We hire out farm machinery and want a folding four-rotor spraying drone for growers with wet or terraced land.
Hirers are rough: they land hard, hose everything down and throw it in a pickup.

1. Payload: 10 litres (10 kg) of spray plus one battery.
2. It takes our own packs: 12 cells, 44.4 V, 16 Ah, 4 kg, up to 160 × 195 × 90 mm, with a plug of two 8 mm contacts 15 mm apart. The pack is changed without tools and lasts one full tank.
3. Fully loaded, it hovers on 3,000 W and can lift at least twice its weight.
4. It sprays at least 2 L/min over a 3 m swath, flown 2 m above the crop, through ordinary bayonet-cap flat-fan tips. It keeps its own height and comes home when the tank is empty.
5. Without pack and liquid it weighs no more than 12.5 kg, so one person can lift it.
6. Folded, it fits a space 850 mm square and 600 mm high. One person folds it without tools. Loose arms stay where they are put on a 20 degree slope and survive 3 g bumps.
7. It survives a 3 g landing with a full tank.
8. All electrical parts meet IP67.
9. A damaged drive is changed in our depot with hand tools, and no cable is cut.
10. We expect 400 a year at a middle price. We'll pay for what keeps a unit out of the workshop, but not for show.
11. The builder is a small maker of light frames. It buys motors, propellers and electronics ready made, and it can't lay up composites.

# The design

**What 25 kg asks of four rotors**

I budget 11 kg for the bare aircraft. With 10 kg of liquid and a 4 kg pack it takes off at 25 kg, or 245 N. Twice that is 490 N, so each rotor must give at least 123 N.

The 3,000 W limit sets the propellers. Four 762 mm discs have 1.82 m² of area, and the ideal hover power is 245^1.5 / √(2 × 1.225 × 1.82) = 1.82 kW. At 65% overall efficiency that is 2.8 kW. With 710 mm propellers the same sum gives 3.0 kW, and 3.1 kW if the aircraft runs 0.7 kg over budget, so I take 30 inch folding blades.

The motor is a bought 120 rpm/V outrunner of 100 mm stator size, rated for 137 N of thrust with 28 inch blades, at its peak of 4.5 N m. With 30 inch blades the same torque gives 137 × 28/30 = 128 N. Four give 512 N, 2.1 times the weight. Torque falls with thrust, so hover needs 4.5 × 61/128 = 2.1 N m against 2.5 N m rated. It drives the propeller directly, on two 6901 bearings.

At 4,000 rpm a 62 g blade with its centre of mass about 160 mm out pulls 1.7 kN. Each blade bolt is therefore held at both ends, in a milled yoke below and a 3 mm strap above.

**Folding past a tank**

The rotors stand 1,550 mm apart on the diagonal. That leaves about 335 mm between neighbouring discs and puts the nozzles 1.1 m apart across the track.

An arm that folds down about a level hinge puts the bell's edge 408 + 54 = 462 mm below the hinge, and the arms stand only 460 mm above the ground. Folded up, it passes the 600 mm height limit. Arms that come off get lost in a hire fleet. So each arm swings level through 135 degrees, all the same way round. With the hinge 370 mm out, each folded tube passes the centre at 287 mm, clear of the tank, whose filler reaches about 230 mm out.

The arms are bought carbon tubes, 40 mm outside and 37 mm inside. Full thrust bends them at the hub's mouth with 128 × 0.716 = 92 N m. On 1,680 mm³ that is 55 MPa. A 30 × 27 tube would bend 2.5 times as far. Aluminium liners back the thin wall under the hub's mouth and under the leg clamps.

The fold sees 128 × 0.408 = 52 N m. A hinge pin and a latch would wear loose under that load, so a hand-turned sleeve with an M48 × 1.5 thread bridges both halves and pulls them together on a cone. Taking the floor of its flutes as its outside all round, the sleeve's thinnest section sees 25 MPa. An O-ring brakes it against shaking loose, to be proved by a vibration test.

One pin through the hinge would stand where the leads must swing. Two short pivot screws in line leave 10 mm free between them, and the leads pass through the pivot's axis without being stretched. With the sleeve open, a 3 g bump acts on about 1.2 kg at 408 mm, or 14.4 N m. Over 23.8 mm between the journals, that is about 610 N on each screw.

The loose arm is held by two bronze shoes, each pressed on the hinge by disc springs with 420 N at 10.5 mm. At a dry friction of 0.3 they hold 2.6 N m. A 20 degree slope asks for 1.6 N m, or a friction of 0.19. If wet shoes give less, they need stronger springs.

**Tank below, pack between**

The electronics reach 57 mm above the arms. A pack on top of them would bring the height to 460 + 57 + 2.5 + 90 = 610 mm, over the limit. So the tank hangs under the body on two rails, and the pack lies in a shallow bay in the tank's top. The bay's floor is 178 × 212 mm, the pack slides in from the nose, and one strap holds it. Tees and hoses run beside and behind the pack, so no joint drips on it.

The tank is rotomoulded polyethylene with a 3 mm wall. A blow mould costs too much for 400 a year. Rotomoulding wants round corners and an even wall, so the neck and outlet are turned separately and welded on. Pump and radar hang on welded bosses with blind nuts, which leaves the outlet as the only hole in the floor.

Four tips pass 0.57 L/min each at 2.8 bar, 2.28 L/min in all. That is 10.6 W of hydraulic power, and the pump's shaft is rated 0.15 N m at 3,000 rpm, or 47 W. A tank lasts 4.4 minutes. At the full 3,000 W, or 68 A, 80% of the pack lasts 11 minutes. A flow meter tells the controller when the tank is empty, and the radar holds the height.

The legs are 19 × 1.5 mm aluminium tube. A 3 g landing puts 184 N on each foot, 170 mm outside the leg's top, which makes 31 N m. Even if the bolt holes lay in the worst place, that is 124 MPa, against a yield of 170 MPa. Landing on two feet doubles it, so for uneven ground the legs need a stronger tube.

**How the pieces are made**

Hub halves, yokes and the two hinge halves are turned or milled from 6061, since their fits would have to be cut after casting anyway. The motor pods repay a casting tool, at 1,600 a year. They are deep cups with a side socket, so they are die-cast with 3 degrees of draft outside. The grooves between their cooling ribs and the bore for the tube are cut afterwards. The two body shells are moulded in ASA with 2.5 mm walls. Formed sheet couldn't carry their bosses, screw wells and stepped seam. Tube seals, bungs and the battery plug's cap are moulded EPDM.

**Leads, assembly and repair**

The pack's plug feeds a distribution board in the tail through two 8 AWG leads. A 100 A fuse for each drive is pressed into the board. Two 12 AWG leads and a signal lead run inside each arm. Full thrust draws up to 4 × 60 = 240 A, and the plug takes 300 A for ten seconds. A rubber bung grips the leads on each side of the fold.

Each arm is finished on the bench, with its leads threaded through the hinge before their socket is crimped on. The arms are clamped in the hub, the lower shell is fitted out and screwed on, and pods and motors follow. The canopy closes before the tank goes on, because the tank would block its screws. Propellers come last.

To change a drive, the fitter takes out four motor screws, stands the motor beside the pod, pulls the hose from the nozzle's fitting, and loosens the pod. Spare lead in the tube and pod lets the plug come out into the open.

**Check against the brief**

- Payload: thrust is met on paper. The tank should hold about 10.4 L below the neck, to be measured.
- Pack: the way in is met on paper. The tank's top lies 145 mm below the arms and the fittings under the body reach 47 mm, which leaves 98 mm for a pack of 90 mm. A rotomoulded tank can vary by about 2 mm. Tie loops in the pack's way would leave no more than that, so they all stand beside it. One tank per pack is met on paper, with 11 minutes against 4.4. Strap and plug open by hand. The 8 mm contacts stand 15 mm apart, as asked.
- Hover on 3,000 W: to be tested, since it rests on 65% efficiency. On paper it takes 2.8 kW at the 11 kg budget, and 2.9 kW with 0.7 kg more. Lift is to be tested too: on paper it is 2.1 times the weight, or 2.0 times with 0.7 kg more. It also takes 240 A from the pack, which the buyer must confirm.
- Flow: met, 2.28 L/min against 2. Swath, height-keeping and return: to be tested.
- Mass: 11 kg budgeted against 12.5 kg, to be weighed. It could run 0.7 kg over budget.
- Folded size: met, about 740 × 685 × 540 mm against 850 × 850 × 600, with the blades laid along the arms. Sleeves, arms and blades are all moved by hand.
- Arms on a slope and in 3 g bumps: to be tested. The folded arm has no catch, so a sideways jolt above about half a g moves it. It needs a catch, which isn't in the model yet.
- 3 g landing: to be tested, above all the grip of the leg clamps. On two feet the legs fail on paper.
- IP67: missed at the battery plug. A tethered cap closes it while the pack is out, but it has no seal against the pack's plug. That seal has to be worked out from the outline of the pack's plug, which the buyer has yet to give. The motors are open to water, so they are bought potted and rated IP67, and must be tested for heat. Cap, body, tubes and potted controllers are designed for it and must be tested. Pump, flow meter and radar have no confirmed rating yet, and must be bought with one. The pods and folds drain.
- Drive change: to be tried in the depot. A whole drive unplugs, but a motor alone must be unsoldered.
- Price: not costed.

Two hazards stay open. A drive's fuse that blows drops the aircraft. But a shorted lead stops its drive anyway, and without a fuse it can start a fire. So each drive has a 100 A fuse, which carries its 60 A peak and blows only on a short. It must also be able to break the pack's short-circuit current, which the buyer has yet to state.

With four rotors, losing one drops the aircraft too. So the controller must be set to fly no faster than 5 m/s and no higher than 5 m above the ground, and when one drive fails to cut the others' power within 0.2 s, to be tested. A fall from 5 m takes √(2 × 5/9.81) = 1.0 s and carries 5 m. Before the cut, three drives at full thrust can add 0.2 × 384/15 = 5 m/s to an aircraft with an empty tank, which makes it about 12 m. But the rotors have no brake, and the spin of two blades, at least 2 × 0.062 × 0.16² × 419 = 1.3 N m s, is worth 1.3/4.5 = 0.3 s more of full thrust, or 8 m/s. With room for wind and a terrace's step, the controller holds each flight inside a field cleared of people, 20 m back from its edge. That margin isn't shown to be enough: the speed controllers need a brake, or it must grow. The buyer has yet to say whether his fields leave room for it.

Open points, not yet in the model below:
- The battery plug's seal against the pack's plug holds up its release.
- So does the fuses' breaking current, which must be matched to the pack's short-circuit current before they are bought.
- The folded arms need a catch.
- The legs need a stronger tube for landings on two feet.
- The speed controllers need a brake, or the margin at the field's edge must grow.

design.py (build123d, millimetres) builds the pieces and their assembly, and ends with product, the parts list, where each made piece names the folder of its shop programs. Its other words: bodies: what moves as one, the first standing still; joins: how the copies of a body hold; joints: a tree, each at 0 in the pose drawn; stops: copies that meet at the end of a range; couples: gears, screws, belts and cables; cables: drawn only; order: each copy with the way it comes from, and how far; show: about six seconds of the product at work; carries: the load of its use; yearly: how many are made in a year; spec: the ratings, loads, sizes and flows of such a product; drives: what moves each axis; tools: tool points with their payload; balances: it walks, flies, swims or balances. Part 1 of 4:

FILE: design.py
"""Folding four-rotor crop sprayer with a 10 litre tank. The nose is at -x."""
import functools
import math

from build123d import *


# ---- Layout. Heights count from the plane of the arms; stations run along an arm from the centre.
ARM_HEIGHT = 460
ARM_ANGLES = (45, 135, 225, 315)
FOLD_AT, ROTOR_AT, ROTOR_LEAN = 370, 778, 3
FOLD_RANGE = 135
ROTOR_POSE = (88, 94, 75, 109)
ROTOR_WAY = (-1, 1, -1, 1)  # 1: anticlockwise from above
LEAD_IN = 0.5  # chamfer
M3_CLEAR, M4_CLEAR = 3.4, 4.5

# ---- Shells
SHELL_WALL = 2.5
NOSE_TIP = -209
SHELL_PLAN = [(-192, 62, 30), (-137, 78, 9), (-87, 128, 14), (87, 128, 14), (139, 76, 9), (197, 64, 16)]  # x, y, corner radius
CANOPY_TOP, CANOPY_DRAFT, CANOPY_EDGE = 80, 3, 7
ROOF_CENTRE = -82
ROOF_ROWS = [(8, 150, 143), (44, 118, 101), (CANOPY_TOP, 56, 59)]  # z, length of the nose, half width
DISH = [(-72, 85), (-40, 69), (20, 56), (100, 49), (220, 45)]  # x, z
BELLY_DEPTH, BELLY_DRAFT, BELLY_EDGE = 42, 3, 8
FLOOR = -BELLY_DEPTH + SHELL_WALL
LIP_HEIGHT, LIP_INSET, LIP_PLAY = 3, 1.45, 0.25
GASKET, GASKET_INSET, GASKET_SQUEEZE = (2.2, 2.2), 1.3, 0.7  # the head of the foam seal on the lip
ARM_HOLE, ARM_FACE_AT = 47, 152
CANOPY_SCREWS = [(x, s * y) for x, y in ((-181, 32), (-58, 111), (58, 111), (176, 40)) for s in (1, -1)]
INSERT_D, INSERT_LENGTH, BOSS_DRAFT = 5, 8, 0.6
WELL_D, FOOT_WELL_D, WELL_TAPER, WELL_WALL = 9.4, 7.6, 1.5, 2
BOSS_D, BOSS_PILOT, BOSS_HEIGHT = 6.4, 2.3, 16  # for 2.9 tapping screws
BOARD_LEVEL = FLOOR + BOSS_HEIGHT
BOARD_SCREWS = [(x, s * y) for x, y in ((88, 29), (152, 44)) for s in (1, -1)]
NOSE_SCREWS = [(x, s * y) for x, y in ((-88, 30), (-166, 40)) for s in (1, -1)]
VENT_AT, VENT_SLOT, VENT_PITCH, VENT_ROWS, VENT_SIDE = -125, (2, 22), 5, 5, 15
SUPPLY_PADS, BUNG_HOLE, BUNG_SQUEEZE = [(146, 15), (146, -15)], 16.5, 0.75  # plus and minus, each over its grommet
SUPPLY_D, DRIVE_D, SIGNAL_D = 6.5, 4.5, 2.5  # leads of 8 and 12 AWG, and the signal lead
PUMP_SOCKET, RADAR_SOCKET, USB_PORT, TAIL_LIGHT, PORT_HOLE = (176, 20), (176, -20), (2, -80), (176, 0), 12.2
SOCKET_FLANGE, CABLE_PLUG = (7, 16), (15, 42)  # height and diameter of an M12 socket's outside; diameter and length of its plug
# Tees and hoses lie beside and behind the battery bay, so that a pack of 160 x 195 x 90 slides in from the nose and no joint drips on it
MAIN_TEE, BRANCH_TEE, FEED_BACK, FEED_SIDE, FEED_CLIP_AT = (-10, 108), (-96, 108), 100, 104, 15
TEE_D, TEE_REACH, TEE_CLIP_AT, TEE_PILOT = 14, 21, 14, 9
P_CLIP_WIDTH, P_CLIP_WALL, P_CLIP_TAB, P_CLIP_SCREW = 8, 1.2, 2.4, 5  # the last from the bore to the screw
RIB_THICK, RIB_HEIGHT, RIB_STATIONS = 1.4, 6, (-25, 30)

# ---- Hub
HUB_REACH, HUB_HALF, HUB_GAP, HUB_TOP = 62, 21, 8, 26
HUB_CORNER, HUB_CHAMFER, HUB_EYE, HUB_EYE_CHAMFER = 12, 6, 38, 1
HUB_EAR_AT, HUB_EAR_SIDE, HUB_EAR_R, HUB_EAR_TOP = 50, 26, 5, 14
HUB_LOCK_AT, HUB_FOOT_CIRCLE = 40, 23.5
PLATE_POSTS = [(sx * 48, sy * 32.5) for sx in (1, -1) for sy in (1, -1)]
GUIDE_BORE, GUIDE_PLAY, GUIDE_SPIGOT, GUIDE_LIP, GUIDE_FLANGE = 34.4, 0.4, 7, 3.5, (46, 2)  # the nylon lining of the lower hub's eye
GUIDE_WING, GUIDE_NOTCH, GUIDE_SCREW_AT, GUIDE_THREAD, GUIDE_DRILLED = (46, 31), 12.8, (41, 12), 7, 7.8  # a wing lies under each rear arm
SEAT_AT, SEAT_LENGTH, SEAT_WALL, SEAT_GRIP, SEAT_THROAT = 33, 6, 1.5, 0.2, 3.6  # each pair of drive leads is pressed into a seat
PAIR_SIDE, UNDER_HUB = 5.1, -33.5  # the seats' places

# ---- Arms. Sizes of the fold count from its pivot.
TUBE_D, TUBE_BORE, TUBE_GRAMS = 40, 37, 0.28  # grams a millimetre
INNER_TUBE_FROM = 24
RING_D, RING_BORE, RING_WIDTH = 36.9, 26, 10
TUBE_LINER_BORE, TUBE_LINER_LENGTH = 33, 30  # backs the tube under the hub's mouth and under the leg's bands
SEAL_D, SEAL_FLANGE, SEAL_NECK, SEAL_SQUEEZE, SEAL_BORE = 53, 6, 7, 1.4, 38.4
SEAL_RELIEF_D, SEAL_RELIEF_DEPTH, SEAL_RELIEF_ROUND = 43, 9, 1  # the neck is a lip of 50 Shore A that stands clear of the tube and yields to the shells
COLLAR_D, COLLAR_BORE, HEAD_D = 44, 40.1, 46
FORK_BACK, FORK_FLOOR, FORK_SLOT_FLOOR, FOLD_FACE = -44, -22, -14.2, 13
TONGUE_SHOULDER, TONGUE_FLOOR, TONGUE_END, SEAT_ANGLE = 23, 20, 55, 30  # the shoulder is a cone, the sleeve's seat
FORK_SCREW_AT, TONGUE_SCREW_AT = -36, 46
SINK_D, SINK_TOP = 6.72, 21.7  # ISO 10642 M3, its top under the collar's surface
PIVOT_SIDE, PIVOT_HOLE, PIVOT_PLAY = 15, 7, 0.06  # two shouldered screws in line, with the leads between them
PIVOT_JOURNAL, PIVOT_CROWN, PIVOT_KEY, PIVOT_CHIP_ROOM = 3.6, 1, (3, 2.4), 0.3  # the journal's length, its chamfer, and its hexagon socket
PIVOT_THREAD, PIVOT_PITCH, PIVOT_STUD, PIVOT_RELIEF = 5, 0.5, 4.9, (4.3, 0.9)
TONGUE_HALF, SLOT_HALF, CHANNEL_FLOOR = 10, 10.2, 9.5
BRAKE_ARM, BRAKE_ANGLE = 10.5, -60  # from the pivot to the brake in each of the fork's lugs
BRAKE_BORE, BRAKE_THREAD, BRAKE_PITCH, BRAKE_SCREW = 9, 10, 1, (5, 5)  # the last: the set screw's length and its key
SHOE_NOSE, SHOE_HEAD, SHOE_STEM = (5, 0.5), (8.9, 2), (4, 3.5)  # diameter and length
DISC, DISC_CONE, DISC_TRAVEL = (4.2, 8, 0.4), 0.2, 0.15  # DIN 2093 A 8, two nested pairs back to back
FOLD_FLAT, TONGUE_FLAT_TO = 21, 19  # folded, the tongue's flat lies on a slope in the fork's slot
STEP_SIDE, STEP_FLOOR, STEP_R = 7, 15, 3.5  # room for the fork's lugs
WINDOW_SIDE, WINDOW, WINDOW_R = 2, (28, 10), 3.5  # the leads' passage in the fork
TONGUE_WINDOWS = [(0.5, 16), (-16, -3.5)]  # from and to: the leads' passage, and a lightening hole; the web between them bears the brakes
DRIVE_LANE, DRIVE_RISE, SIGNAL_LANE, BUNG_FLANGE = 8, 3, 3, (30, 2)  # where the bungs hold the leads
DRIVE_PLUG, DRIVE_PLUG_NOSE, DRIVE_PLUG_KEY = (18, 8.5, 22), (15, 5.5, 10), 2  # width, height and length of each half, and of the plug's nose
DRIVE_PLUG_DROP, DRIVE_PLUG_POLES, DRIVE_PLUG_GRIP = 5.5, 8, 0.5  # under the arm's axis; between its supply leads; its bung's hole is so much smaller
COIL_FROM, COIL_PITCH, COIL_TURNS, COIL_R = 468, 56, 2.75, 14.5  # the arm's spare lead
COIL_START, COIL_SPREAD = 165, 35  # degrees from the tube's top, and between its three leads
TAIL_LOOP, TAIL_LEVEL = 18, -2  # the controller's spare lead, a loop about this point on each side of the pod
LOCK_THREAD, LOCK_PITCH, THREAD_FROM, THREAD_TO = 48, 1.5, -14, -5
SLEEVE_D, SLEEVE_END, SLEEVE_NOSE, SLEEVE_NOSE_D = 52, 29, 5, 48
SLEEVE_RELIEF, SLEEVE_PLAY, SLEEVE_LIP, SLEEVE_TRAVEL = 3, 0.1, 44.2, 36
LOCK_RING_AT, LOCK_RING_CORD, LOCK_GROOVE = 21, 1.5, (48.4, 2)  # O-ring 46 x 1.5, squeezed by a fifth
FLUTES, FLUTE_D, FLUTE_DEPTH, FLUTE_LENGTH = 12, 8, 0.7, 33
CLIP_WIDTH, CLIP_WALL, CLIP_SLIT, CLIP_SCREW_DROP = 5, 1.8, 1.2, 25.5
CLIP_EAR, CLIP_BOSS, CLIP_HOLE, CLIP_PILOT = 4, 5.8, 2.4, 1.7  # under the head, and round the thread
CLIP_STATIONS = (277, FOLD_AT + SLEEVE_END + SLEEVE_TRAVEL + CLIP_WIDTH / 2, 627)  # the middle one stops the sleeve
HOSE_D, HOSE_DROP = 8, 34

# ---- Pod and motor. The origin lies where the rotor's axis crosses the arm's.
POD_RIM, POD_BOTTOM, POD_WALL, POD_EDGE, POD_DRAFT = 3, -26, 2.5, 4, 3
POD_TIERS = [(POD_RIM, 48), (-7, 46.4), (-16, 44.8)]  # top and radius of each cooling step
POD_GROOVES, POD_GROOVE, POD_GROOVE_SWEEP, POD_GROOVE_RUN_OUT = [(-2.5, 46.4), (-11.5, 44.9)], 2.5, 135, 20  # between the cooling ribs: z and radius; width
LIGHT_WIDTH, LIGHT_THICK, LIGHT_SWEEP = 5, 1.6, 70  # the light lies in the upper groove, on the outer side
LIGHT_LEAD, LIGHT_HOLE = 2, 2.5
POD_ROOM = (44.8, 40.8)  # radius at the rim and at the floor
POD_FLOOR = POD_BOTTOM + POD_WALL
SOCKET_D, SOCKET_MOUTH, SOCKET_FLOOR, SOCKET_BACK = 45.5, -98, -62, -56.5
POD_DUCT_R, POD_DUCT_AXIS, POD_DUCT_TOP = 18.2, 4.5, 0.5  # the drive plug passes it with 1.5 mm all round
POD_SLIT, POD_SLIT_END, POD_EAR, POD_EAR_LENGTH, POD_EAR_DROP, POD_PINCH_DROP = 3, -74, 7.5, 10, 30, 26.2
POD_LOCK_AT, POD_LOCK_SEAT = -70, 24
MOTOR_CIRCLE, POD_WELL_D, POD_WELL_TOP = 72, 8, -1
ESC_D, ESC_HEIGHT, ESC_BACK, ESC_SCREWS = 77, 15, -31, [(-26, 0), (26, 0)]  # it fills the pod's floor
POD_DRAIN = (-35.5, 0)  # at the floor's lowest place
MOTOR_BASE_D, MOTOR_BASE_TOP, BELL_D, BELL_FOOT, BELL_SEAM, BELL_TOP = 98, 8, 108, 11, 28, 37
STATOR_D, STATOR_BORE, STACK_FOOT, STACK, SLOTS, POLES = 100, 66, 16, 10, 36, 42
SHAFT_D, BEARING_D, BEARING_WIDTH, BEARING_LEVELS = 12, 24, 6, (7, 21)  # 6901
PHASE_HOLE_AT = 24
PHASE_D, PHASE_PITCH, PHASE_LEVEL, PHASE_SWEEP = 3.5, 3.6, 1, 165  # the motor's three leads lie side by side in the pod, in an arc of so many degrees

# ---- Propeller, from the top of the bell
BLADE_BOLT, BLADE_ROOT_R, BLADE_ROOT, BLADE_WASHER = 35, 11, 8, 1
BLADE_PIN, BLADE_PIN_HOLE, BLADE_BUSH_D, BLADE_WASHER_D = (6, 16), 6.05, 9, 20  # the bolt's shoulder
YOKE_D, YOKE_FOOT, YOKE_TOP, YOKE_CIRCLE, YOKE_SEAT, YOKE_SEAT_D, YOKE_CORNER = 40, 6, 14, 30, 7, 6, 4
YOKE_PILOT, YOKE_PILOT_DEPTH = 10, 4.5  # on the bell's spigot
YOKE_NUT_SEAT = 10.2  # 0.8 under the bolt's shoulder; its full thread stands 1.9 out of the nut
YOKE_NUT_SLOT, YOKE_NUT_SLOT_FROM = 8.2, 31.5  # the slot guides the lock nut and keeps it from turning
SPACER_SIDE, SPACER_D, POST_D = 15, 6, 10
SPACER_LENGTH = BLADE_ROOT + 2 * BLADE_WASHER
STRAP_THICK, STRAP_WINDOW, STRAP_WINDOW_AT = 3, (16, 9), 16
BLADE_BOSS = 24
BLADE_ROWS = [(15, 9, -10, 0, -1.5, 4.5), (40, 13, -33, 1.5, -9.5, 6.2), (65, 15, -48, 4.5, -14.5, 6.5), (346, 12, -12, 6, 3.5, 1.8)]  # x, y and z of leading and trailing edge, thickness
BLADE_STEP = 12.5
BLADE_POSE = ((0, 0), (0, 0), (-3, 3), (0, 0))
BLADE_RANGE = (-108, 132.5)  # back to the yoke, forward to a spacer

# ---- Nozzle, down from the pod's bottom
NOZZLE_OUT = 6
HANGER_FLANGE, HANGER_THICK, HANGER_SCREW_SIDE = (30, 54), 3.5, 21
HANGER_SPACER, HANGER_WASHER = (3.2, 6, 3), (3.2, 9, 0.8)  # the screws clamp these, and squeeze the rubber by the rest
HANGER_CONE, HANGER_D, HANGER_LENGTH, HANGER_GRIP, HANGER_BORE = (30, 18), 24, 48, 30, 17.4
ROD_D, ROD_LENGTH, ROD_PORT, ROD_FLAT, ROD_FLAT_LENGTH, ROD_PORT_DEPTH = 18, 62, 41, 6, 18, 10.5
G18, G18_PITCH, G18_DRILL, G18_DEPTH = 9.73, 0.907, 8.8, 7.5  # G1/8 pipe thread
ROD_TOP = HANGER_GRIP - HANGER_LENGTH
NOZZLE_LENGTH, NOZZLE_CAP, VALVE_AT, VALVE_ANGLE = 86, 22, 24, 62
CLAMP_WINGS, WING_SCREW_SIDE, WING_SCREW = (38, 9), 15, (2.9, 6.5)  # the wings of the nozzle body's clamp, and their screws
CAP_WINGS, TIP_FLATS, BAYONET_LUG = 20, 12, (6, 3, 14)  # the wings' angle; across the tip's flats; width, height and reach of the cap's two lugs

# ---- Landing gear
GEAR_D, GEAR_WALL = 19, 1.5
LEG_XY, LEG_TOP, LEG_KNEE, LEG_BEND_R = 140, -34, -97, 57
LEG_AT = LEG_XY * math.sqrt(2)
FOAM_D, FOAM_BORE, FOAM_STRAIGHT = 33, 21, 34
SKID_CORNER = (292, 217, FOAM_D / 2 - ARM_HEIGHT)  # where the axes of leg and skid meet
CORNER_D, CORNER_WALL, CORNER_R, CORNER_STRAIGHT, CORNER_LAP = 22, 1.3, 44, 48, 40
RIVET_HOLE, RIVET_BACK = 3.3, 8
BAND_WIDTH, BAND_WALL, BAND_PITCH, BAND_EAR, BAND_DROP, BAND_SCREW_DROP = 6, 2.5, 21, 12, 29, 24
LEG_SOCKET_D, LEG_SOCKET_BORE, LEG_SOCKET_END, LEG_BOLT_AT = 25, 19.2, -56, -47
LEG_HEAD_D, LEG_HEAD_WIDTH, LEG_HEAD_TOP, LEG_HEAD_FOOT = 32, 12, -18, -34
BAND_SLIT = 1.5  # between the free ear and the socket's head; it stays open on any tube over 39.55
LEG_HEAD_PLAIN = 6.5  # room for the band screw's plain shank, before the head's thread
RAIL_LEVEL, RAIL_END, RAIL_SLOPE, RAIL_BEND_R, RAIL_BOLT_BACK = -134, (121, -60), 57, 38, 13
BRACKET_D, BRACKET_PAD, BRACKET_PAD_D, BRACKET_SPLIT = 24, 12.5, 8, 0.2
BRACKET_FOOT, BRACKET_BOLT_AT, BRACKET_LAP, BRACKET_CAP = -82, -70, 24, 3
BRACKET_WEB, BRACKET_RIB, BRACKET_RIB_HEIGHT = 3, 3, 10.5  # between the barrels of leg and rail
PLUG_AT, PLUG_PLATE, PLUG_PLATE_THICK = (36, -80), (28, 58), 4
PLUG_CUT, PLUG_SCREW_PITCH, PLUG_POLES = (16, 32), 44, 15
CRUSH_SLEEVE, CRUSH_FLANGE = (4.3, 6, 45), (10, 1)  # through rail and tank, it takes the tank bolt's preload
RAIL_HOSE, HOSE_TIE, HOSE_TIE_AT = (14, -4), (3.6, 1.1), 30  # the hose's place beside the rail; width and thickness of its ties

# ---- Tank
TANK_WALL = 3
TANK_TOP, TANK_PARTING = -145, -170
TANK_ROWS = [(TANK_TOP, -157, 115, 153, 42), (TANK_PARTING, -159, 118, 155, 44), (-186, -156, 117, 131, 40), (-298, -132, 111, 128, 28)]  # z, x from and to, half width, corner radius
SUMP_ROW = (-327, -112, 98, 90, 16)
TANK_EDGE, TANK_LEDGE_EDGE, TANK_KNEE_EDGE = 8, 6, 16
BAY_ROWS, BAY_EDGE = [(-167, -103, 75, 106, 22), (TANK_TOP + 1, -109, 84, 113, 26)], 7
LEAD_NOTCH = (44, 22)  # in the rear rim, for the battery's lead; the bay drains through it
NUT_POCKET = 16
TANK_BOLTS, TANK_BOLT_HOLE = [(sx * 42, sy * LEG_XY) for sx in (1, -1) for sy in (1, -1)], 6.6
TANK_WASHER = 1.6
FILLER_AT, FILLER_LEAN, FILLER_WAY = (109, -190, -158), 12, -60
SPOUT_ROOT, SPOUT_R, SPOUT_DRAFT, SPOUT_EDGE = (104, -112), 37, 4, 5
SPOUT_ROWS = [((75, -84), (76, -98), -288, 25), ((88, -100), (95, -150), -238, 32)]  # two centres, z, radius
FILLER_HOLE, NECK_THREAD, NECK_PITCH, NECK_BORE, NECK_FLANGE, NECK_HEIGHT = 45, 56, 4, 40, (58, 3), 31.4
NECK_WAIST, NECK_THREAD_FROM, CAP_SKIRT = 50, 18.5, 57  # 10 mm of full thread
CAP_D, CAP_HEIGHT, CAP_TOP, CAP_RIBS = 66, 32.5, 3, 6
LINER_THICK, LINER_SQUEEZE = 2, 0.4
OUTLET_AT, OUTLET_HOLE, OUTLET_FLANGE, OUTLET_LENGTH = (-62, 42), 20, (32, 3), 12
G14, G14_PITCH = 13.16, 1.337  # G1/4 pipe thread
PUMP_AT, PUMP_FEET, PUMP_AXIS = (34, 50), (50, 52), -31
RADAR_AT, RADAR_FEET = (38, -20), 62
TANK_BOSS_D, TANK_BOSS, TANK_BOSS_THREAD = 18, 10, 8  # welded on, so that only the outlet pierces the floor
WEBBING, STRAP_OVERLAP = (25, 1.5), 160
KEEPER, KEEPER_FOOT, KEEPER_LEVEL = (39, 12, 3), 6, -159.5  # length, height and thickness of its bar
TIE_LOOPS = [(x, s * y) for x, y in ((-109, 126), (-134, 112)) for s in (1, -1)]

# ---- Electronics
PLATE_THICK, BOARD_THICK = 1.5, 2.0
CONTROL_PLATE, CONTROL_LEVEL, SHIELD_RISE = (112, 84), HUB_TOP, 15
CONTROL_SLOT, CONTROL_SLOT_AT = (12, 30), 44
SHIELD_OUTLINE = [(-104, 22), (-80, 40), (54, 40)]
BOARD_OUTLINE = [(82, 35), (130, 52), (158, 52)]
NOSE_MODULES = {"Power module": ((-107, 0), (30, 52, 14)), "Radio receiver": ((-146, -21), (36, 24, 12)), "Pump driver": ((-146, 21), (36, 24, 14))}
CONTROLLER_SIZE, COMPASS_AT, COMPASS_SIZE = (72, 48, 13), -76, (46, 13)
NOSE_OUTLINE = [(-173, 47), (-125, 52), (-82, 36)]
DRIVE_PLUGS = [(106, 24), (123, -28), (123, 28), (106, -24)]  # XT60, in the order of the arms
AUX_PLUGS = [(88, 13), (88, -13)]  # XT30
DRIVE_FUSES, DRIVE_FUSE, FUSE_PIN = [(x, s * 7) for x in (104, 126) for s in (1, -1)], (16, 8, 7), (3, 10)  # places; size; diameter and pitch of the two pins

UP, DOWN = (Align.CENTER, Align.CENTER, Align.MIN), (Align.CENTER, Align.CENTER, Align.MAX)
CUT = Mode.SUBTRACT


def polar(radius, degrees):
    return radius * math.cos(math.radians(degrees)), radius * math.sin(math.radians(degrees))


def slope(degrees):
    return math.tan(math.radians(degrees))


def facing(point, way):
    """A place whose z runs along way."""
    return Location(Plane(point, z_dir=way))


def outline(*points, plane=Plane.XZ):
    """A polygon; on the default plane, the (radius, z) section of a round piece."""
    with BuildSketch(plane) as sketch:
        Polygon(*points, align=None)
    return sketch.sketch


def mirrored(half):
    return [*half, *((x, -y) for x, y in reversed(half))]


def rod(start, end, d):
    """A cylinder from point to point."""
    run = Vector(end) - Vector(start)
    return Solid.make_cylinder(d / 2, run.length, Plane(start, z_dir=run))


def taper(at, z0, r0, z1, r1):
    """An upright cone."""
    return Solid.make_cone(r0, r1, z1 - z0, Plane((*at, z0)))


def nearest(things, *point):
    return min(things, key=lambda thing: (thing.center() - Vector(*point)).length)


def level_edges(shape, z):
    return [e for e in shape.edges() if abs(e.bounding_box().min.Z - z) < 1e-3 and abs(e.bounding_box().max.Z - z) < 1e-3]


def creases(shape):
    """The edges at which two faces meet at an angle."""
    beside = {}
    for face in shape.faces():
        for edge in face.edges():
            beside.setdefault(edge, []).append(face)
    return [e for e, faces in beside.items() if len(faces) == 2 and faces[0].normal_at(e @ 0.5).get_angle(faces[1].normal_at(e @ 0.5)) > 2]


# ---------------------------------------------------------------- shells
def shell_plan(inset=0.0):
    """The outline of the seam."""
    corners = mirrored([(x, -y) for x, y, _ in SHELL_PLAN])
    with BuildSketch() as plan:
        with BuildLine():
            Polyline(*corners)
            ThreePointArc(corners[-1], (NOSE_TIP, 0), corners[0])
        make_face()
        for x, y, radius in SHELL_PLAN:
            fillet([nearest(plan.vertices(), x, side * y) for side in (1, -1)], radius)
        if inset:
            offset(amount=-inset)
    return plan.sketch


def roof_section(z, nose, half):
    with BuildSketch(Plane.XY.offset(z)) as section:
        with Locations((ROOF_CENTRE, 0)):
            Ellipse(nose, half)
            Rectangle(300, 2 * half, align=(Align.MIN, Align.CENTER))
    return section.sketch


@functools.cache
def canopy_form(inset=0.0):
    """The solid canopy: upright walls, a faceted roof with a round nose, and the dish in its top."""
    (z0, nose0, half0), middle, (z1, nose1, half1) = ROOF_ROWS
    sink = inset * math.hypot(1, (z1 - z0) / (half0 - half1))  # a wall's thickness on the slope, measured upright
    spread = (inset - sink) / (z1 - z0)
    rows = [(z0 - sink, nose0 - 0.3 * inset, half0), (middle[0] - sink, *middle[1:]), (z1 - inset, nose1 + (nose0 - nose1) * spread, half1 + (half0 - half1) * spread)]
    with BuildPart() as roof:
        loft([roof_section(*row) for row in rows])
        extrude(roof_section(*rows[0]), -2 * z0)
    with BuildPart() as form:
        extrude(shell_plan(inset), CANOPY_TOP + 5, dir=(0, 0, 1), taper=CANOPY_DRAFT)
        add(roof.part, mode=Mode.INTERSECT)
        with BuildSketch(Plane.XZ):
            with BuildLine():
                curve = Spline(*[(x, z - 1.05 * inset) for x, z in DISH])
                Polyline(curve @ 1, (DISH[-1][0], 2 * CANOPY_TOP), (DISH[0][0], 2 * CANOPY_TOP), curve @ 0)
            make_face()
        extrude(amount=150, both=True, mode=CUT)
        fillet([e for e in creases(form.part) if e.center().Z > 1], CANOPY_EDGE - inset)
    return form.part


@functools.cache
def belly_form(inset=0.0):
    """The solid lower shell."""
    with BuildPart() as form:
        extrude(shell_plan(inset), BELLY_DEPTH - inset, dir=(0, 0, -1), taper=BELLY_DRAFT)
        fillet(form.edges().group_by(Axis.Z)[0], BELLY_EDGE - inset)
    return form.part


def arm_holes():
    return [rod(polar(ARM_FACE_AT - 8, a), polar(ARM_FACE_AT + 4, a), ARM_HOLE) for a in ARM_ANGLES]


def well(at, top, inset=0.0, d=WELL_D):
    """The room of a screw well in the lower shell, or with inset the wall round it."""
    foot = -BELLY_DEPTH - 1
    return taper(at, foot, d / 2 + inset + (top - foot) * slope(WELL_TAPER), top - WELL_WALL + inset, d / 2 + inset)


HUB_FEET = [polar(HUB_FOOT_CIRCLE, a) for a in (0, 90, 180, 270)]
TEE_PLACES = [(MAIN_TEE, 0), (BRANCH_TEE, -90), ((BRANCH_TEE[0], -BRANCH_TEE[1]), -90)]  # the branches' stems point down
TEE_CLIPS = [Pos(x + TEE_CLIP_AT, y) * Rot(0, 0, 180 * (y > 0)) for (x, y), _ in TEE_PLACES]
FEED_CLIPS = [Pos(FEED_BACK, 0) * Rot(0, 0, 90), Pos(FEED_CLIP_AT, -FEED_SIDE)]
TEE_SCREWS = [tuple((clip * Pos(0, d / 2 + P_CLIP_SCREW)).position)[:2] for clips, d in ((TEE_CLIPS, TEE_D), (FEED_CLIPS, HOSE_D)) for clip in clips]


def wells(inset=0.0):
    return [well(at, 0, inset) for at in CANOPY_SCREWS] + [well(at, -HUB_TOP, inset, FOOT_WELL_D) for at in HUB_FEET]


def tee_pilots():
    """Blind holes from below, so that the clips' screws don't pierce the body."""
    return [taper(at, -BELLY_DEPTH, BOSS_PILOT / 2 + 0.04, TEE_PILOT - BELLY_DEPTH, BOSS_PILOT / 2 - 0.06) for at in TEE_SCREWS]


@functools.cache
def canopy_room():
    """What is taken from the solid canopy: its hollow less the bosses, the step at the seam, and the arms' notches."""
    with BuildPart() as bosses:
        with Locations(*CANOPY_SCREWS):
            Cone(INSERT_D / 2 + 2, INSERT_D / 2 + 2 + CANOPY_TOP * slope(BOSS_DRAFT), CANOPY_TOP, align=UP)
            Cylinder(INSERT_D / 2, INSERT_LENGTH + 1, align=UP, mode=CUT)
            Cone(INSERT_D / 2 - 0.1, INSERT_D / 2 - 0.1 - CANOPY_TOP * slope(BOSS_DRAFT), CANOPY_TOP, align=UP, mode=CUT)
    return [canopy_form(SHELL_WALL) - bosses.part, seam_step(LIP_INSET - LIP_PLAY, LIP_HEIGHT + GASKET[1] - GASKET_SQUEEZE, SHELL_WALL + 1), *arm_holes()]


@functools.cache
def make_canopy():
    with BuildPart() as canopy:
        add(canopy_form())
        for hollow in canopy_room():
            add(hollow, mode=CUT)
    return canopy.part


def seam_step(inset, height, inner):
    """A rim that stands on the seam: the lower shell's lip, or the room for it."""
    with BuildPart() as rim:
        extrude(shell_plan(inset), height, dir=(0, 0, 1), taper=1)
        extrude(shell_plan(inner), height, dir=(0, 0, 1), mode=CUT)
    return rim.part


def make_gasket(*near):
    """The foam seal between the two arm seals nearest a point, drawn at its free height. Its head lies on the lip, between the canopy's skirt and its own leg, which sticks to the lip's inside."""
    width, height = GASKET
    with BuildPart() as strips:
        for inset, foot, rise in ((GASKET_INSET, LIP_HEIGHT, height), (SHELL_WALL, 0, LIP_HEIGHT)):
            with BuildSketch(Plane.XY.offset(foot)):
                add(shell_plan(inset))
                add(shell_plan(GASKET_INSET + width), mode=CUT)
            extrude(amount=rise)
        add(arm_holes(), mode=CUT)
    return nearest(strips.solids(), *near)


@functools.cache
def make_lower_shell():
    with BuildPart() as fittings:
        add(wells(WELL_WALL))
        with Locations(*[(x, y, FLOOR - 1) for x, y in BOARD_SCREWS + NOSE_SCREWS]):
            Cone(BOSS_D / 2 + 0.3, BOSS_D / 2, BOSS_HEIGHT + 1, align=UP)
        add([taper(at, FLOOR - 1, BOSS_D / 2 + 0.2, TEE_PILOT + 2 - BELLY_DEPTH, BOSS_D / 2) for at in TEE_SCREWS])
        with BuildSketch(Plane.XY.offset(FLOOR - 1)):
            with Locations(*[(x, side * 90) for x in RIB_STATIONS for side in (1, -1)]):
                Rectangle(RIB_THICK, 90)
        extrude(amount=RIB_HEIGHT + 1, taper=1)
    with BuildPart() as shell:
        add(belly_form())
        add(belly_form(SHELL_WALL) - fittings.part, mode=CUT)
        add(seam_step(LIP_INSET, LIP_HEIGHT, SHELL_WALL))
        add(wells() + arm_holes() + tee_pilots(), mode=CUT)
        with Locations(*[(x, y, BOARD_LEVEL) for x, y in BOARD_SCREWS + NOSE_SCREWS]):
            Cone(BOSS_PILOT / 2 - 0.12, BOSS_PILOT / 2, BOSS_HEIGHT - 3, align=DOWN, mode=CUT)
        with BuildSketch():
            for places, d in ((CANOPY_SCREWS, M4_CLEAR), (HUB_FEET, M3_CLEAR), (SUPPLY_PADS, BUNG_HOLE), ([PUMP_SOCKET, RADAR_SOCKET, USB_PORT, TAIL_LIGHT], PORT_HOLE)):
                with Locations(*places):
                    Circle(d / 2)
            with Locations((VENT_AT, VENT_SIDE), (VENT_AT, -VENT_SIDE)), GridLocations(VENT_PITCH, 0, VENT_ROWS, 1):
                SlotOverall(VENT_SLOT[1], VENT_SLOT[0], rotation=90)
        extrude(amount=-BELLY_DEPTH, mode=CUT)
    return shell.part


def make_arm_seal():
    neck, flange = (ARM_HOLE + SEAL_SQUEEZE) / 2, SEAL_D / 2
    with BuildPart() as seal:
        revolve(outline((SEAL_BORE / 2, -SEAL_NECK), (neck, -SEAL_NECK), (neck, 0), (flange, 0), (flange, SEAL_FLANGE), (SEAL_BORE / 2, SEAL_FLANGE)))
        fillet(seal.edges().filter_by(GeomType.CIRCLE).group_by(Axis.Z)[-1].sort_by(SortBy.RADIUS)[-1], SEAL_FLANGE - 1.5)
        with Locations((0, 0, -SEAL_NECK)):
            Cylinder(SEAL_RELIEF_D / 2, SEAL_RELIEF_DEPTH, align=UP, mode=CUT)
        mouth, root = sorted(level_edges(seal.part, SEAL_RELIEF_DEPTH - SEAL_NECK), key=lambda edge: edge.radius)
        fillet(root, SEAL_RELIEF_ROUND)
        chamfer(mouth, LEAD_IN)
    return seal.part


# ---------------------------------------------------------------- hub and plates
HUB_EARS = [Vector(HUB_EAR_AT, side * HUB_EAR_SIDE).rotate(Axis.Z, a) for a in (0, 90, 180, 270) for side in (1, -1)]
HUB_POSTS = [Vector(at).rotate(Axis.Z, -ARM_ANGLES[0]) for at in PLATE_POSTS]
HUB_LOCKS = [polar(HUB_LOCK_AT, a) for a in (0, 90, 180, 270)]
HUB_FOOT_HOLES = [polar(HUB_FOOT_CIRCLE, a) for a in ARM_ANGLES]
GUIDE_SCREWS = [tuple(Vector(GUIDE_SCREW_AT[0], side * GUIDE_SCREW_AT[1]).rotate(Axis.Z, side * ARM_ANGLES[0]))[:2] for side in (1, -1)]
HUB_GUIDE_HOLES = [tuple(Vector(x, -y).rotate(Axis.Z, ARM_ANGLES[0]))[:2] for x, y in GUIDE_SCREWS]  # the lower hub lies face down


def hub_cross(reach=HUB_REACH):
    with BuildSketch() as cross:
        Rectangle(2 * reach, 2 * HUB_HALF)
        Rectangle(2 * HUB_HALF, 2 * reach)
        fillet(cross.vertices().sort_by_distance((0, 0, 0))[:4], HUB_CORNER)
    return cross.sketch


def hub_plan():
    with BuildSketch() as plan:
        add(hub_cross())
        with PolarLocations(HUB_EAR_AT, 4):
            SlotCenterToCenter(2 * HUB_EAR_SIDE, 2 * HUB_EAR_R, rotation=90)
        roots = [v for v in plan.vertices() if abs(min(abs(v.X), abs(v.Y)) - HUB_HALF) < 1e-3 and abs(abs(max(abs(v.X), abs(v.Y)) - HUB_EAR_AT) - HUB_EAR_R) < 1e-3]
        fillet(roots, HUB_EAR_R - 0.5)
    return plan.sketch


def hub_half(holes, blind=()):
    """A cross with two saddles, which lies on the tubes and leaves a gap to its twin."""
    with BuildPart() as hub:
        extrude(Pos(0, 0, HUB_GAP) * hub_cross(HUB_REACH + 2 * HUB_CHAMFER), HUB_TOP - HUB_GAP)
        chamfer(hub.edges().group_by(Axis.Z)[-1], HUB_CHAMFER)
        Box(2 * HUB_REACH, 2 * HUB_REACH, HUB_TOP, align=UP, mode=Mode.INTERSECT)
        extrude(Pos(0, 0, HUB_GAP) * hub_plan(), HUB_EAR_TOP - HUB_GAP)
        for turn in ((90, 0, 0), (0, 90, 0)):
            Cylinder(TUBE_D / 2, 2 * HUB_REACH, rotation=turn, mode=CUT)
        Cylinder(HUB_EYE / 2, HUB_TOP, align=UP, mode=CUT)
        chamfer(hub.edges().group_by(Axis.Z)[-1].filter_by(GeomType.CIRCLE).sort_by(SortBy.LENGTH)[-1], HUB_EYE_CHAMFER)
        for places, d in holes:
            with Locations(*places):
                Cylinder(d / 2, HUB_TOP, align=UP, mode=CUT)
        for at in blind:  # M3, and its tap drill
            add([rod((*at, HUB_TOP - depth), (*at, HUB_TOP), d) for d, depth in ((3, GUIDE_THREAD), (2.5, GUIDE_DRILLED))], mode=CUT)
    return hub.part


def make_upper_hub():
    return hub_half([(HUB_EARS, M4_CLEAR), (HUB_LOCKS, M3_CLEAR), (HUB_POSTS, 3)])


def make_lower_hub():
    return hub_half([(HUB_EARS, 4), (HUB_FOOT_HOLES, 3)], HUB_GUIDE_HOLES)


def make_lead_guide():
    """It lines the lower hub's eye with a round lip and holds all eight drive leads off the metal, in their lanes between the shell's feet. The hub's face lies on z = 0."""
    (flange, thick), spigot, level = GUIDE_FLANGE, (HUB_EYE - GUIDE_PLAY) / 2, UNDER_HUB + HUB_TOP
    foot = level - DRIVE_D / 2 - SEAT_WALL
    with BuildPart() as seats:
        with BuildSketch(Plane.YZ.offset(SEAT_AT)):
            with Locations((0, foot)):
                RectangleRounded(2 * (PAIR_SIDE + DRIVE_D + SEAT_WALL), -foot - thick / 2, thick / 4, align=(Align.CENTER, Align.MIN))
            with Locations((PAIR_SIDE, level), (-PAIR_SIDE, level)):
                SlotOverall(2 * DRIVE_D - SEAT_GRIP, DRIVE_D - SEAT_GRIP, mode=CUT)
                Rectangle(SEAT_THROAT, 2 * DRIVE_D, align=(Align.CENTER, Align.MAX), mode=CUT)
        extrude(amount=SEAT_LENGTH / 2, both=True)
        fillet(seats.edges().group_by(Axis.X)[0].filter_by(lambda e: e.center().Z < -thick) + seats.edges().group_by(Axis.X)[-1].filter_by(lambda e: e.center().Z < -thick), 0.4)
    with BuildPart() as guide:
        with BuildSketch():
            Circle(flange / 2)
            with PolarLocations(GUIDE_WING[0] / 2, 2, -ARM_ANGLES[0], 4 * ARM_ANGLES[0]):
                RectangleRounded(*GUIDE_WING, 3)
            with Locations(*GUIDE_SCREWS):
                Circle(M3_CLEAR / 2, mode=CUT)
        extrude(amount=-thick)
        revolve(outline((0, 0), (spigot + HUB_EYE_CHAMFER, 0), (spigot, HUB_EYE_CHAMFER), (spigot, GUIDE_SPIGOT - LEAD_IN), (spigot - LEAD_IN, GUIDE_SPIGOT), (0, GUIDE_SPIGOT)))
        Cylinder(GUIDE_BORE / 2, 2 * HUB_TOP, mode=CUT)
        fillet(guide.edges().group_by(Axis.Z)[0].filter_by(GeomType.CIRCLE).sort_by(SortBy.LENGTH)[-1], GUIDE_LIP)
        with Locations(*HUB_FEET):
            Cylinder(GUIDE_NOTCH / 2, thick, align=DOWN, mode=CUT)
        with PolarLocations(0, 2, -ARM_ANGLES[0], 4 * ARM_ANGLES[0]):
            add(seats.part)
    return guide.part


def laminate_plate(corners, holes):
    with BuildSketch() as plate:
        Polygon(*reversed(mirrored(corners)), align=None)
        fillet(plate.vertices(), 5)
        with Locations(*holes):
            Circle(M3_CLEAR / 2, mode=CUT)
    return plate.sketch


def make_controller_plate():
    x, y = CONTROL_PLATE[0] / 2, CONTROL_PLATE[1] / 2
    with BuildPart() as plate:
        with BuildSketch():
            add(laminate_plate([(-x, y), (x, y)], PLATE_POSTS))
            with PolarLocations(HUB_LOCK_AT, 4, ARM_ANGLES[0]):
                Circle(3.5, mode=CUT)  # over the hub's locking screws
            with GridLocations(2 * CONTROL_SLOT_AT, 0, 2, 1):
                SlotOverall(CONTROL_SLOT[1], CONTROL_SLOT[0], rotation=90, mode=CUT)
        extrude(amount=PLATE_THICK)
    return plate.part


def make_shield_plate():
    with BuildPart() as plate:
        extrude(laminate_plate(SHIELD_OUTLINE, PLATE_POSTS), PLATE_THICK, dir=(0, 0, 1))
    return plate.part


def make_nose_plate():
    with BuildPart() as plate:
        extrude(laminate_plate(NOSE_OUTLINE, NOSE_SCREWS), PLATE_THICK, dir=(0, 0, 1))
    return plate.part


def make_distribution_board():
    with BuildPart() as board:
        with BuildSketch():
            Polygon(*reversed(mirrored(BOARD_OUTLINE)), align=None)
            with Locations(*BOARD_SCREWS):
                Circle(1.6, mode=CUT)
            with Locations(*[(x + side * FUSE_PIN[1] / 2, y) for x, y in DRIVE_FUSES for side in (1, -1)]):
                Circle(FUSE_PIN[0] / 2, mode=CUT)
        extrude(amount=BOARD_THICK)
    return board.part


# ---------------------------------------------------------------- arms
def radial(x, angle, radius):
    """A point beside the arm's axis; angle 0 is on top."""
    return Vector(x, *reversed(polar(radius, angle)))


QUARTERS = (0, 90, 180, 270)
INNER_LENGTH = FOLD_AT + FORK_FLOOR - INNER_TUBE_FROM
OUTER_FROM = FOLD_AT + TONGUE_FLOOR
OUTER_LENGTH = ROTOR_AT + SOCKET_FLOOR - OUTER_FROM
INNER_HOLES = [(HUB_LOCK_AT - INNER_TUBE_FROM, 0), *((FOLD_AT + FORK_SCREW_AT - INNER_TUBE_FROM, a) for a in QUARTERS)]
OUTER_HOLES = [(ROTOR_AT + POD_LOCK_AT - OUTER_FROM, 0), *((TONGUE_SCREW_AT - TONGUE_FLOOR, a) for a in QUARTERS)]


def arm_tube(length, holes):
    with BuildPart() as tube:
        with BuildSketch(Plane.YZ):
            Circle(TUBE_D / 2)
            Circle(TUBE_BORE / 2, mode=CUT)
        extrude(amount=length)
        add([rod(radial(x, a, 10), radial(x, a, TUBE_D), M3_CLEAR) for x, a in holes], mode=CUT)
    return tube.part


def make_inner_tube():
    return arm_tube(INNER_LENGTH, INNER_HOLES)


def make_outer_tube():
    return arm_tube(OUTER_LENGTH, OUTER_HOLES)


def about_arm(*points):
    """The (x, radius) section of a piece that is round about the arm's axis."""
    return outline(*points, plane=Plane.XY)


def make_support_ring():
    x, r = RING_WIDTH / 2, RING_D / 2
    with BuildPart() as ring:
        revolve(about_arm((-x, RING_BORE / 2), (x, RING_BORE / 2), (x, r - 0.5), (x - 0.5, r), (0.5 - x, r), (-x, r - 0.5)), Axis.X)
        add([rod(radial(0, a, 10), radial(0, a, RING_D), 3) for a in QUARTERS], mode=CUT)
    return ring.part


def make_tube_liner():
    x, r = TUBE_LINER_LENGTH / 2, RING_D / 2
    with BuildPart() as liner:
        revolve(about_arm((-x, TUBE_LINER_BORE / 2), (x, TUBE_LINER_BORE / 2), (x, r - LEAD_IN), (x - LEAD_IN, r), (LEAD_IN - x, r), (-x, r - LEAD_IN)), Axis.X)
    return liner.part


def collar_holes(x):
    """Four countersunk holes for ISO 10642 M3."""
    rim = SINK_D / 2 + COLLAR_D / 2 - SINK_TOP
    with BuildPart() as holes:
        with Locations(*[facing(radial(x, a, COLLAR_D / 2), radial(0, a, 1)) for a in QUARTERS]):
            Cone(M3_CLEAR / 2, rim, rim - M3_CLEAR / 2, align=DOWN)
            Cylinder(M3_CLEAR / 2, 4, align=DOWN)
    return holes.part


def on_seat(d):
    """The point of the cone at which the sleeve bears on the tongue, at this diameter."""
    return TONGUE_SHOULDER + (HEAD_D - d) / 2 / slope(SEAT_ANGLE), d / 2


FORK_OUTSIDE = [(FOLD_FACE, HEAD_D / 2 - 0.5), (FOLD_FACE - 0.5, HEAD_D / 2), (THREAD_TO, HEAD_D / 2), (THREAD_TO - 1, LOCK_THREAD / 2), (THREAD_FROM, LOCK_THREAD / 2),
                (THREAD_FROM, COLLAR_D / 2), (FORK_BACK + 0.5, COLLAR_D / 2), (FORK_BACK, COLLAR_D / 2 - 0.5)]
TONGUE_OUTSIDE = [(-FOLD_FACE, HEAD_D / 2 - 0.5), (0.5 - FOLD_FACE, HEAD_D / 2), on_seat(HEAD_D), on_seat(COLLAR_D), (TONGUE_END - 0.5, COLLAR_D / 2), (TONGUE_END, COLLAR_D / 2 - 0.5)]
ALONG_ARM = (Align.MIN, Align.MIN, Align.CENTER)
KNUCKLE_R = FOLD_FLAT - PIVOT_SIDE
FOLDED = Pos(0, PIVOT_SIDE) * Rot(0, 0, FOLD_RANGE) * Pos(0, -PIVOT_SIDE)
CHANNEL_HALF = WINDOW[1] / 2
BRAKE_AT = tuple(Vector(0, PIVOT_SIDE) + Vector(polar(BRAKE_ARM, BRAKE_ANGLE)))[:2]
SHOE_BACK = TONGUE_HALF + SHOE_NOSE[1] + SHOE_HEAD[1]
PAIR_HEIGHT = 2 * DISC[2] + DISC_CONE
BRAKE_SCREW_TIP = SHOE_BACK + 2 * (PAIR_HEIGHT - DISC_TRAVEL)
BRAKE_THREAD_FROM = BRAKE_SCREW_TIP - 1.5 * BRAKE_PITCH


def lead_window(start=WINDOW_SIDE - WINDOW[0] / 2, end=WINDOW_SIDE + WINDOW[0] / 2):
    with BuildSketch() as window, Locations(((start + end) / 2, 0)):
        RectangleRounded(end - start, WINDOW[1], WINDOW_R)
    return window.sketch


def make_hinge_fork():
    bore = COLLAR_BORE / 2
    with BuildPart() as fork:
        revolve(about_arm((FORK_FLOOR, 0), (FOLD_FACE, 0), *FORK_OUTSIDE, (FORK_BACK, bore + 0.5), (FORK_BACK + 0.5, bore), (FORK_FLOOR, bore)), Axis.X)
        with Locations((FORK_SLOT_FLOOR, -HEAD_D)):
            Box(HEAD_D, 2 * HEAD_D, 2 * SLOT_HALF, align=ALONG_ARM, mode=CUT)
        with Locations(FOLDED * Pos(0, FOLD_FLAT - KNUCKLE_R)):  # the folded stop
            Box(HEAD_D, KNUCKLE_R, 2 * SLOT_HALF, align=ALONG_ARM, mode=CUT)
        extrude(outline(*mirrored([(FOLD_FACE - LEAD_IN, SLOT_HALF), (FOLD_FACE + LEAD_IN, SLOT_HALF + 2 * LEAD_IN)])), HEAD_D, both=True, mode=CUT)
        extrude(Plane.YZ * lead_window(), FORK_FLOOR, mode=CUT)
        with Locations((0, PIVOT_SIDE, 0)):
            Cylinder(PIVOT_HOLE / 2, HEAD_D, mode=CUT)
        with Locations(BRAKE_AT):
            Cylinder(BRAKE_BORE / 2, HEAD_D, mode=CUT)
        add([rod((*BRAKE_AT, side * BRAKE_THREAD_FROM), (*BRAKE_AT, side * HEAD_D), BRAKE_THREAD) for side in (1, -1)], mode=CUT)
        add(collar_holes(FORK_SCREW_AT), mode=CUT)
    return fork.part


def make_hinge_tongue():
    bore = COLLAR_BORE / 2
    with BuildPart() as tongue:
        revolve(about_arm((TONGUE_FLOOR, 0), (-FOLD_FACE, 0), *TONGUE_OUTSIDE, (TONGUE_END, bore + 0.5), (TONGUE_END - 0.5, bore), (TONGUE_FLOOR, bore)), Axis.X)
        with BuildSketch(Plane.YZ.offset(FOLD_FACE)):
            Rectangle(2 * HEAD_D, 2 * HEAD_D)
            Rectangle(2 * HEAD_D, 2 * TONGUE_HALF, mode=CUT)
        extrude(amount=-3 * FOLD_FACE, mode=CUT)
        with BuildSketch(Plane.YZ.offset(STEP_FLOOR)):
            with Locations(*[(STEP_SIDE + HEAD_D / 2, side * (TONGUE_HALF + HEAD_D / 2)) for side in (1, -1)]):
                RectangleRounded(HEAD_D, HEAD_D, STEP_R)
        extrude(amount=-STEP_FLOOR, mode=CUT)
        with BuildSketch():  # the flat, and the round tail on which the brakes run
            with Locations((-HEAD_D, PIVOT_SIDE)):
                Rectangle(HEAD_D, HEAD_D, align=Align.MIN)
            with Locations((0, PIVOT_SIDE)):
                Circle(FOLD_FACE, mode=CUT)
            with Locations((-HEAD_D, FOLD_FLAT)):
                Rectangle(HEAD_D + TONGUE_FLAT_TO, HEAD_D, align=Align.MIN)
        extrude(amount=HEAD_D, both=True, mode=CUT)
        for span in TONGUE_WINDOWS:
            extrude(Plane.YZ * lead_window(*span), TONGUE_FLOOR, both=True, mode=CUT)
        with Locations((CHANNEL_FLOOR - HEAD_D, TONGUE_WINDOWS[0][0] + WINDOW_R)):  # the leads swing out between the two cheeks
            Box(HEAD_D, HEAD_D, 2 * CHANNEL_HALF, align=ALONG_ARM, mode=CUT)
        with Locations((0, PIVOT_SIDE, 0)):
            Cylinder(PIVOT_THREAD / 2, HEAD_D, mode=CUT)
        add(collar_holes(TONGUE_SCREW_AT), mode=CUT)
    return tongue.part

PIVOT_D, PIVOT_TOP = PIVOT_HOLE - PIVOT_PLAY, PIVOT_JOURNAL + PIVOT_CROWN


def make_pivot_screw():
    """Its shoulder, at z = 0, is screwed down on the tongue's cheek, and its journal turns in the fork's lug. It can't move inward, and the shut sleeve covers it."""
    r, stud, (neck, relief), (key, depth) = PIVOT_D / 2, PIVOT_THREAD / 2, PIVOT_RELIEF, PIVOT_KEY
    with BuildPart() as screw:
        revolve(outline((0, PIVOT_TOP), (r - PIVOT_CROWN, PIVOT_TOP), (r, PIVOT_JOURNAL), (r, 0), (neck / 2, 0), (neck / 2, -relief), (stud, -relief),
                        (stud, stud - neck / 2 - PIVOT_STUD), (neck / 2, -PIVOT_STUD), (0, -PIVOT_STUD)))
        with BuildSketch(Plane.XY.offset(PIVOT_TOP)):
            RegularPolygon(key / 2, 6, major_radius=False)
        extrude(amount=-depth, mode=CUT)
        add(rod((0, 0, PIVOT_TOP - depth - PIVOT_CHIP_ROOM), (0, 0, PIVOT_TOP - depth), key - 0.05), mode=CUT)
    return screw.part


SHOE_OUTSIDE = [(SHOE_NOSE[0] / 2, 0), (SHOE_NOSE[0] / 2, SHOE_NOSE[1]), (SHOE_HEAD[0] / 2, SHOE_NOSE[1]), (SHOE_HEAD[0] / 2, SHOE_BACK - TONGUE_HALF), (SHOE_STEM[0] / 2, SHOE_BACK - TONGUE_HALF),
                (SHOE_STEM[0] / 2, SHOE_BACK - TONGUE_HALF + SHOE_STEM[1] - LEAD_IN), (SHOE_STEM[0] / 2 - LEAD_IN, SHOE_BACK - TONGUE_HALF + SHOE_STEM[1])]


def make_brake_shoe():
    """Its nose, at z = 0, rubs on the tongue's cheek; its head slides in the fork's lug, and its stem centres the disc springs."""
    with BuildPart() as shoe:
        revolve(outline((0, 0), *SHOE_OUTSIDE, (0, SHOE_OUTSIDE[-1][1])))
    return shoe.part


BUNG_HOLES = [((DRIVE_LANE, DRIVE_RISE), DRIVE_D), ((DRIVE_LANE, -DRIVE_RISE), DRIVE_D), ((SIGNAL_LANE, 0), SIGNAL_D)]


def ring_bung(holes):
    """A rubber bung that fills a support ring; its flange stands on z = 0."""
    with BuildPart() as bung:
        Cylinder(RING_BORE / 2 + BUNG_SQUEEZE, RING_WIDTH, align=DOWN)
        chamfer(bung.edges().sort_by(Axis.Z)[0], BUNG_SQUEEZE + LEAD_IN)
        Cylinder(BUNG_FLANGE[0] / 2, BUNG_FLANGE[1], align=UP)
        extrude(holes, HEAD_D, both=True, mode=CUT)
    return bung.part


def lead_holes():
    with BuildSketch() as holes:
        for at, d in BUNG_HOLES:
            with Locations(at):
                Circle(d / 2)
    return holes.sketch


def plug_hole():
    with BuildSketch() as hole, Locations((0, -DRIVE_PLUG_DROP)):
        SlotOverall(DRIVE_PLUG[0] - DRIVE_PLUG_GRIP, DRIVE_PLUG[1] - DRIVE_PLUG_GRIP)
    return hole.sketch


def make_lead_bung():
    """Beside the fold it grips the leads, which are threaded through before their sockets go on. No water runs past it into the tube."""
    return ring_bung(lead_holes())


def make_plug_bung():
    """At the tube's end it grips the drive plug's body, so that the contacts lie in the dry tube. It comes out with the plug."""
    return ring_bung(plug_hole())


SLEEVE_OUTSIDE = [(THREAD_FROM, SLEEVE_D / 2 - 0.5), (THREAD_FROM + 0.5, SLEEVE_D / 2), (SLEEVE_END - SLEEVE_NOSE, SLEEVE_D / 2), (SLEEVE_END, SLEEVE_NOSE_D / 2)]
FLUTE_CIRCLE = (SLEEVE_D + FLUTE_D) / 2 - FLUTE_DEPTH


def make_lock_sleeve():
    thread, bore, relief = LOCK_THREAD / 2, (HEAD_D + SLEEVE_PLAY) / 2, THREAD_TO + SLEEVE_RELIEF
    with BuildPart() as sleeve:
        revolve(about_arm(*SLEEVE_OUTSIDE, (SLEEVE_END, SLEEVE_LIP / 2), on_seat(SLEEVE_LIP), on_seat(2 * bore), (relief, bore),
                          (relief, thread + 0.2), (THREAD_TO, thread + 0.2), (THREAD_TO, thread), (THREAD_FROM, thread)), Axis.X)
        with Locations((LOCK_RING_AT, 0)):
            Cylinder(LOCK_GROOVE[0] / 2, LOCK_GROOVE[1], rotation=(0, 90, 0), mode=CUT)
        with BuildSketch(Plane.YZ.offset(THREAD_FROM)), PolarLocations(FLUTE_CIRCLE, FLUTES):
            Circle(FLUTE_D / 2)
        extrude(amount=FLUTE_LENGTH, mode=CUT)
    return sleeve.part


def make_hose_clip(drilled=True):
    with BuildPart() as clip:
        with BuildSketch() as flat:
            Circle(TUBE_D / 2 + CLIP_WALL)
            with Locations((CLIP_EAR, 0)):
                Rectangle(CLIP_EAR + CLIP_BOSS, HOSE_DROP - 2, align=Align.MAX)
            with Locations((0, -HOSE_DROP)):
                Circle(HOSE_D / 2 + CLIP_WALL)
                Circle(HOSE_D / 2, mode=CUT)
            Circle(TUBE_D / 2, mode=CUT)
            Rectangle(CLIP_SLIT, HOSE_DROP, align=(Align.CENTER, Align.MAX), mode=CUT)
        extrude(amount=CLIP_WIDTH / 2, both=True)
        if drilled:
            add([rod((0, -CLIP_SCREW_DROP, 0), (side * 2 * CLIP_EAR, -CLIP_SCREW_DROP, 0), d) for side, d in ((1, CLIP_HOLE), (-1, CLIP_PILOT))], mode=CUT)
    return clip.part


# ---------------------------------------------------------------- motor pod and propeller hub
SOCKET = Rot(0, ROTOR_LEAN, 0)  # the arm's axes, seen from the pod
POD_WELLS = [polar(MOTOR_CIRCLE / 2, a) for a in ARM_ANGLES]
HANGER_SCREWS = [(NOZZLE_OUT, side * HANGER_SCREW_SIDE) for side in (1, -1)]
POD_PINCH_AT = SOCKET_MOUTH + POD_EAR_LENGTH / 2
HANGER_BOSS = 4
(LIGHT_LEVEL, LIGHT_SEAT), LIGHT_ROOM = POD_GROOVES[0], LIGHT_WIDTH + 0.4


def pod_room():
    """The hollow of the pod, less its bosses."""
    depth = POD_RIM - POD_FLOOR
    with BuildPart() as room:
        add(taper((0, 0), POD_FLOOR, POD_ROOM[1], POD_RIM, POD_ROOM[0]))
        with BuildSketch(Plane.XY.offset(POD_FLOOR)), PolarLocations(MOTOR_CIRCLE / 2 + 6, 4, ARM_ANGLES[0]):
            SlotCenterToCenter(12, POD_WELL_D + 2 * POD_WALL + 1.6)
        extrude(amount=depth, taper=2, mode=CUT)
        fillet([e for e in creases(room.part) if e.center().Z < POD_RIM - 1], POD_EDGE - POD_WALL)
        add([taper(at, POD_FLOOR, 3.8, POD_FLOOR + HANGER_BOSS, 3.5) for at in HANGER_SCREWS], mode=CUT)
    return room.part


def pod_duct():
    """The way of the controller's tail and its plug from the pod into the tube."""
    with BuildPart() as duct:
        with BuildSketch(Plane.YZ.offset(SOCKET_FLOOR - 2)) as mouth:
            with Locations((0, POD_DUCT_AXIS)):
                Circle(POD_DUCT_R)
            with Locations((0, POD_DUCT_TOP)):
                Rectangle(TUBE_D, TUBE_D, align=(Align.CENTER, Align.MIN), mode=CUT)
            fillet(mouth.vertices(), 3)
        extrude(amount=28, taper=1.5)
    return duct.part


def pod_ear():
    half = [(POD_EAR, -POD_EAR_DROP), (POD_EAR + 0.4, -14)]
    with BuildPart() as ear:
        extrude(outline(*half, *((-y, z) for y, z in reversed(half)), plane=Plane.YZ.offset(SOCKET_MOUTH)), POD_EAR_LENGTH, dir=(1, 0, 0))
    return SOCKET * ear.part


def pod_bore(cast=False):
    if cast:  # the slide draws square to the motor's axis, so its core leans less than the bore
        with BuildPart() as core:
            for x, rise, radius in ((SOCKET_MOUTH, 0, TUBE_D / 2 - 0.3), (SOCKET_FLOOR, 1.3, TUBE_D / 2 - 1.6)):
                with BuildSketch(Plane.YZ.offset(x)), Locations((0, rise)):
                    Circle(radius)
            loft()
        return SOCKET * core.part
    return SOCKET * rod((SOCKET_MOUTH, 0, 0), (SOCKET_FLOOR, 0, 0), COLLAR_BORE)


def pod_groove(z, radius, width=POD_GROOVE, sweep=POD_GROOVE_SWEEP):
    """A groove between two cooling ribs; it runs out on each side of the socket."""
    with BuildPart() as groove:
        with BuildSketch(Plane.XY.offset(z)):
            SlotArc(Edge.make_circle(radius + POD_GROOVE_RUN_OUT, start_angle=-sweep, end_angle=sweep), 2 * POD_GROOVE_RUN_OUT)
        extrude(amount=width / 2, both=True)
    return groove.part
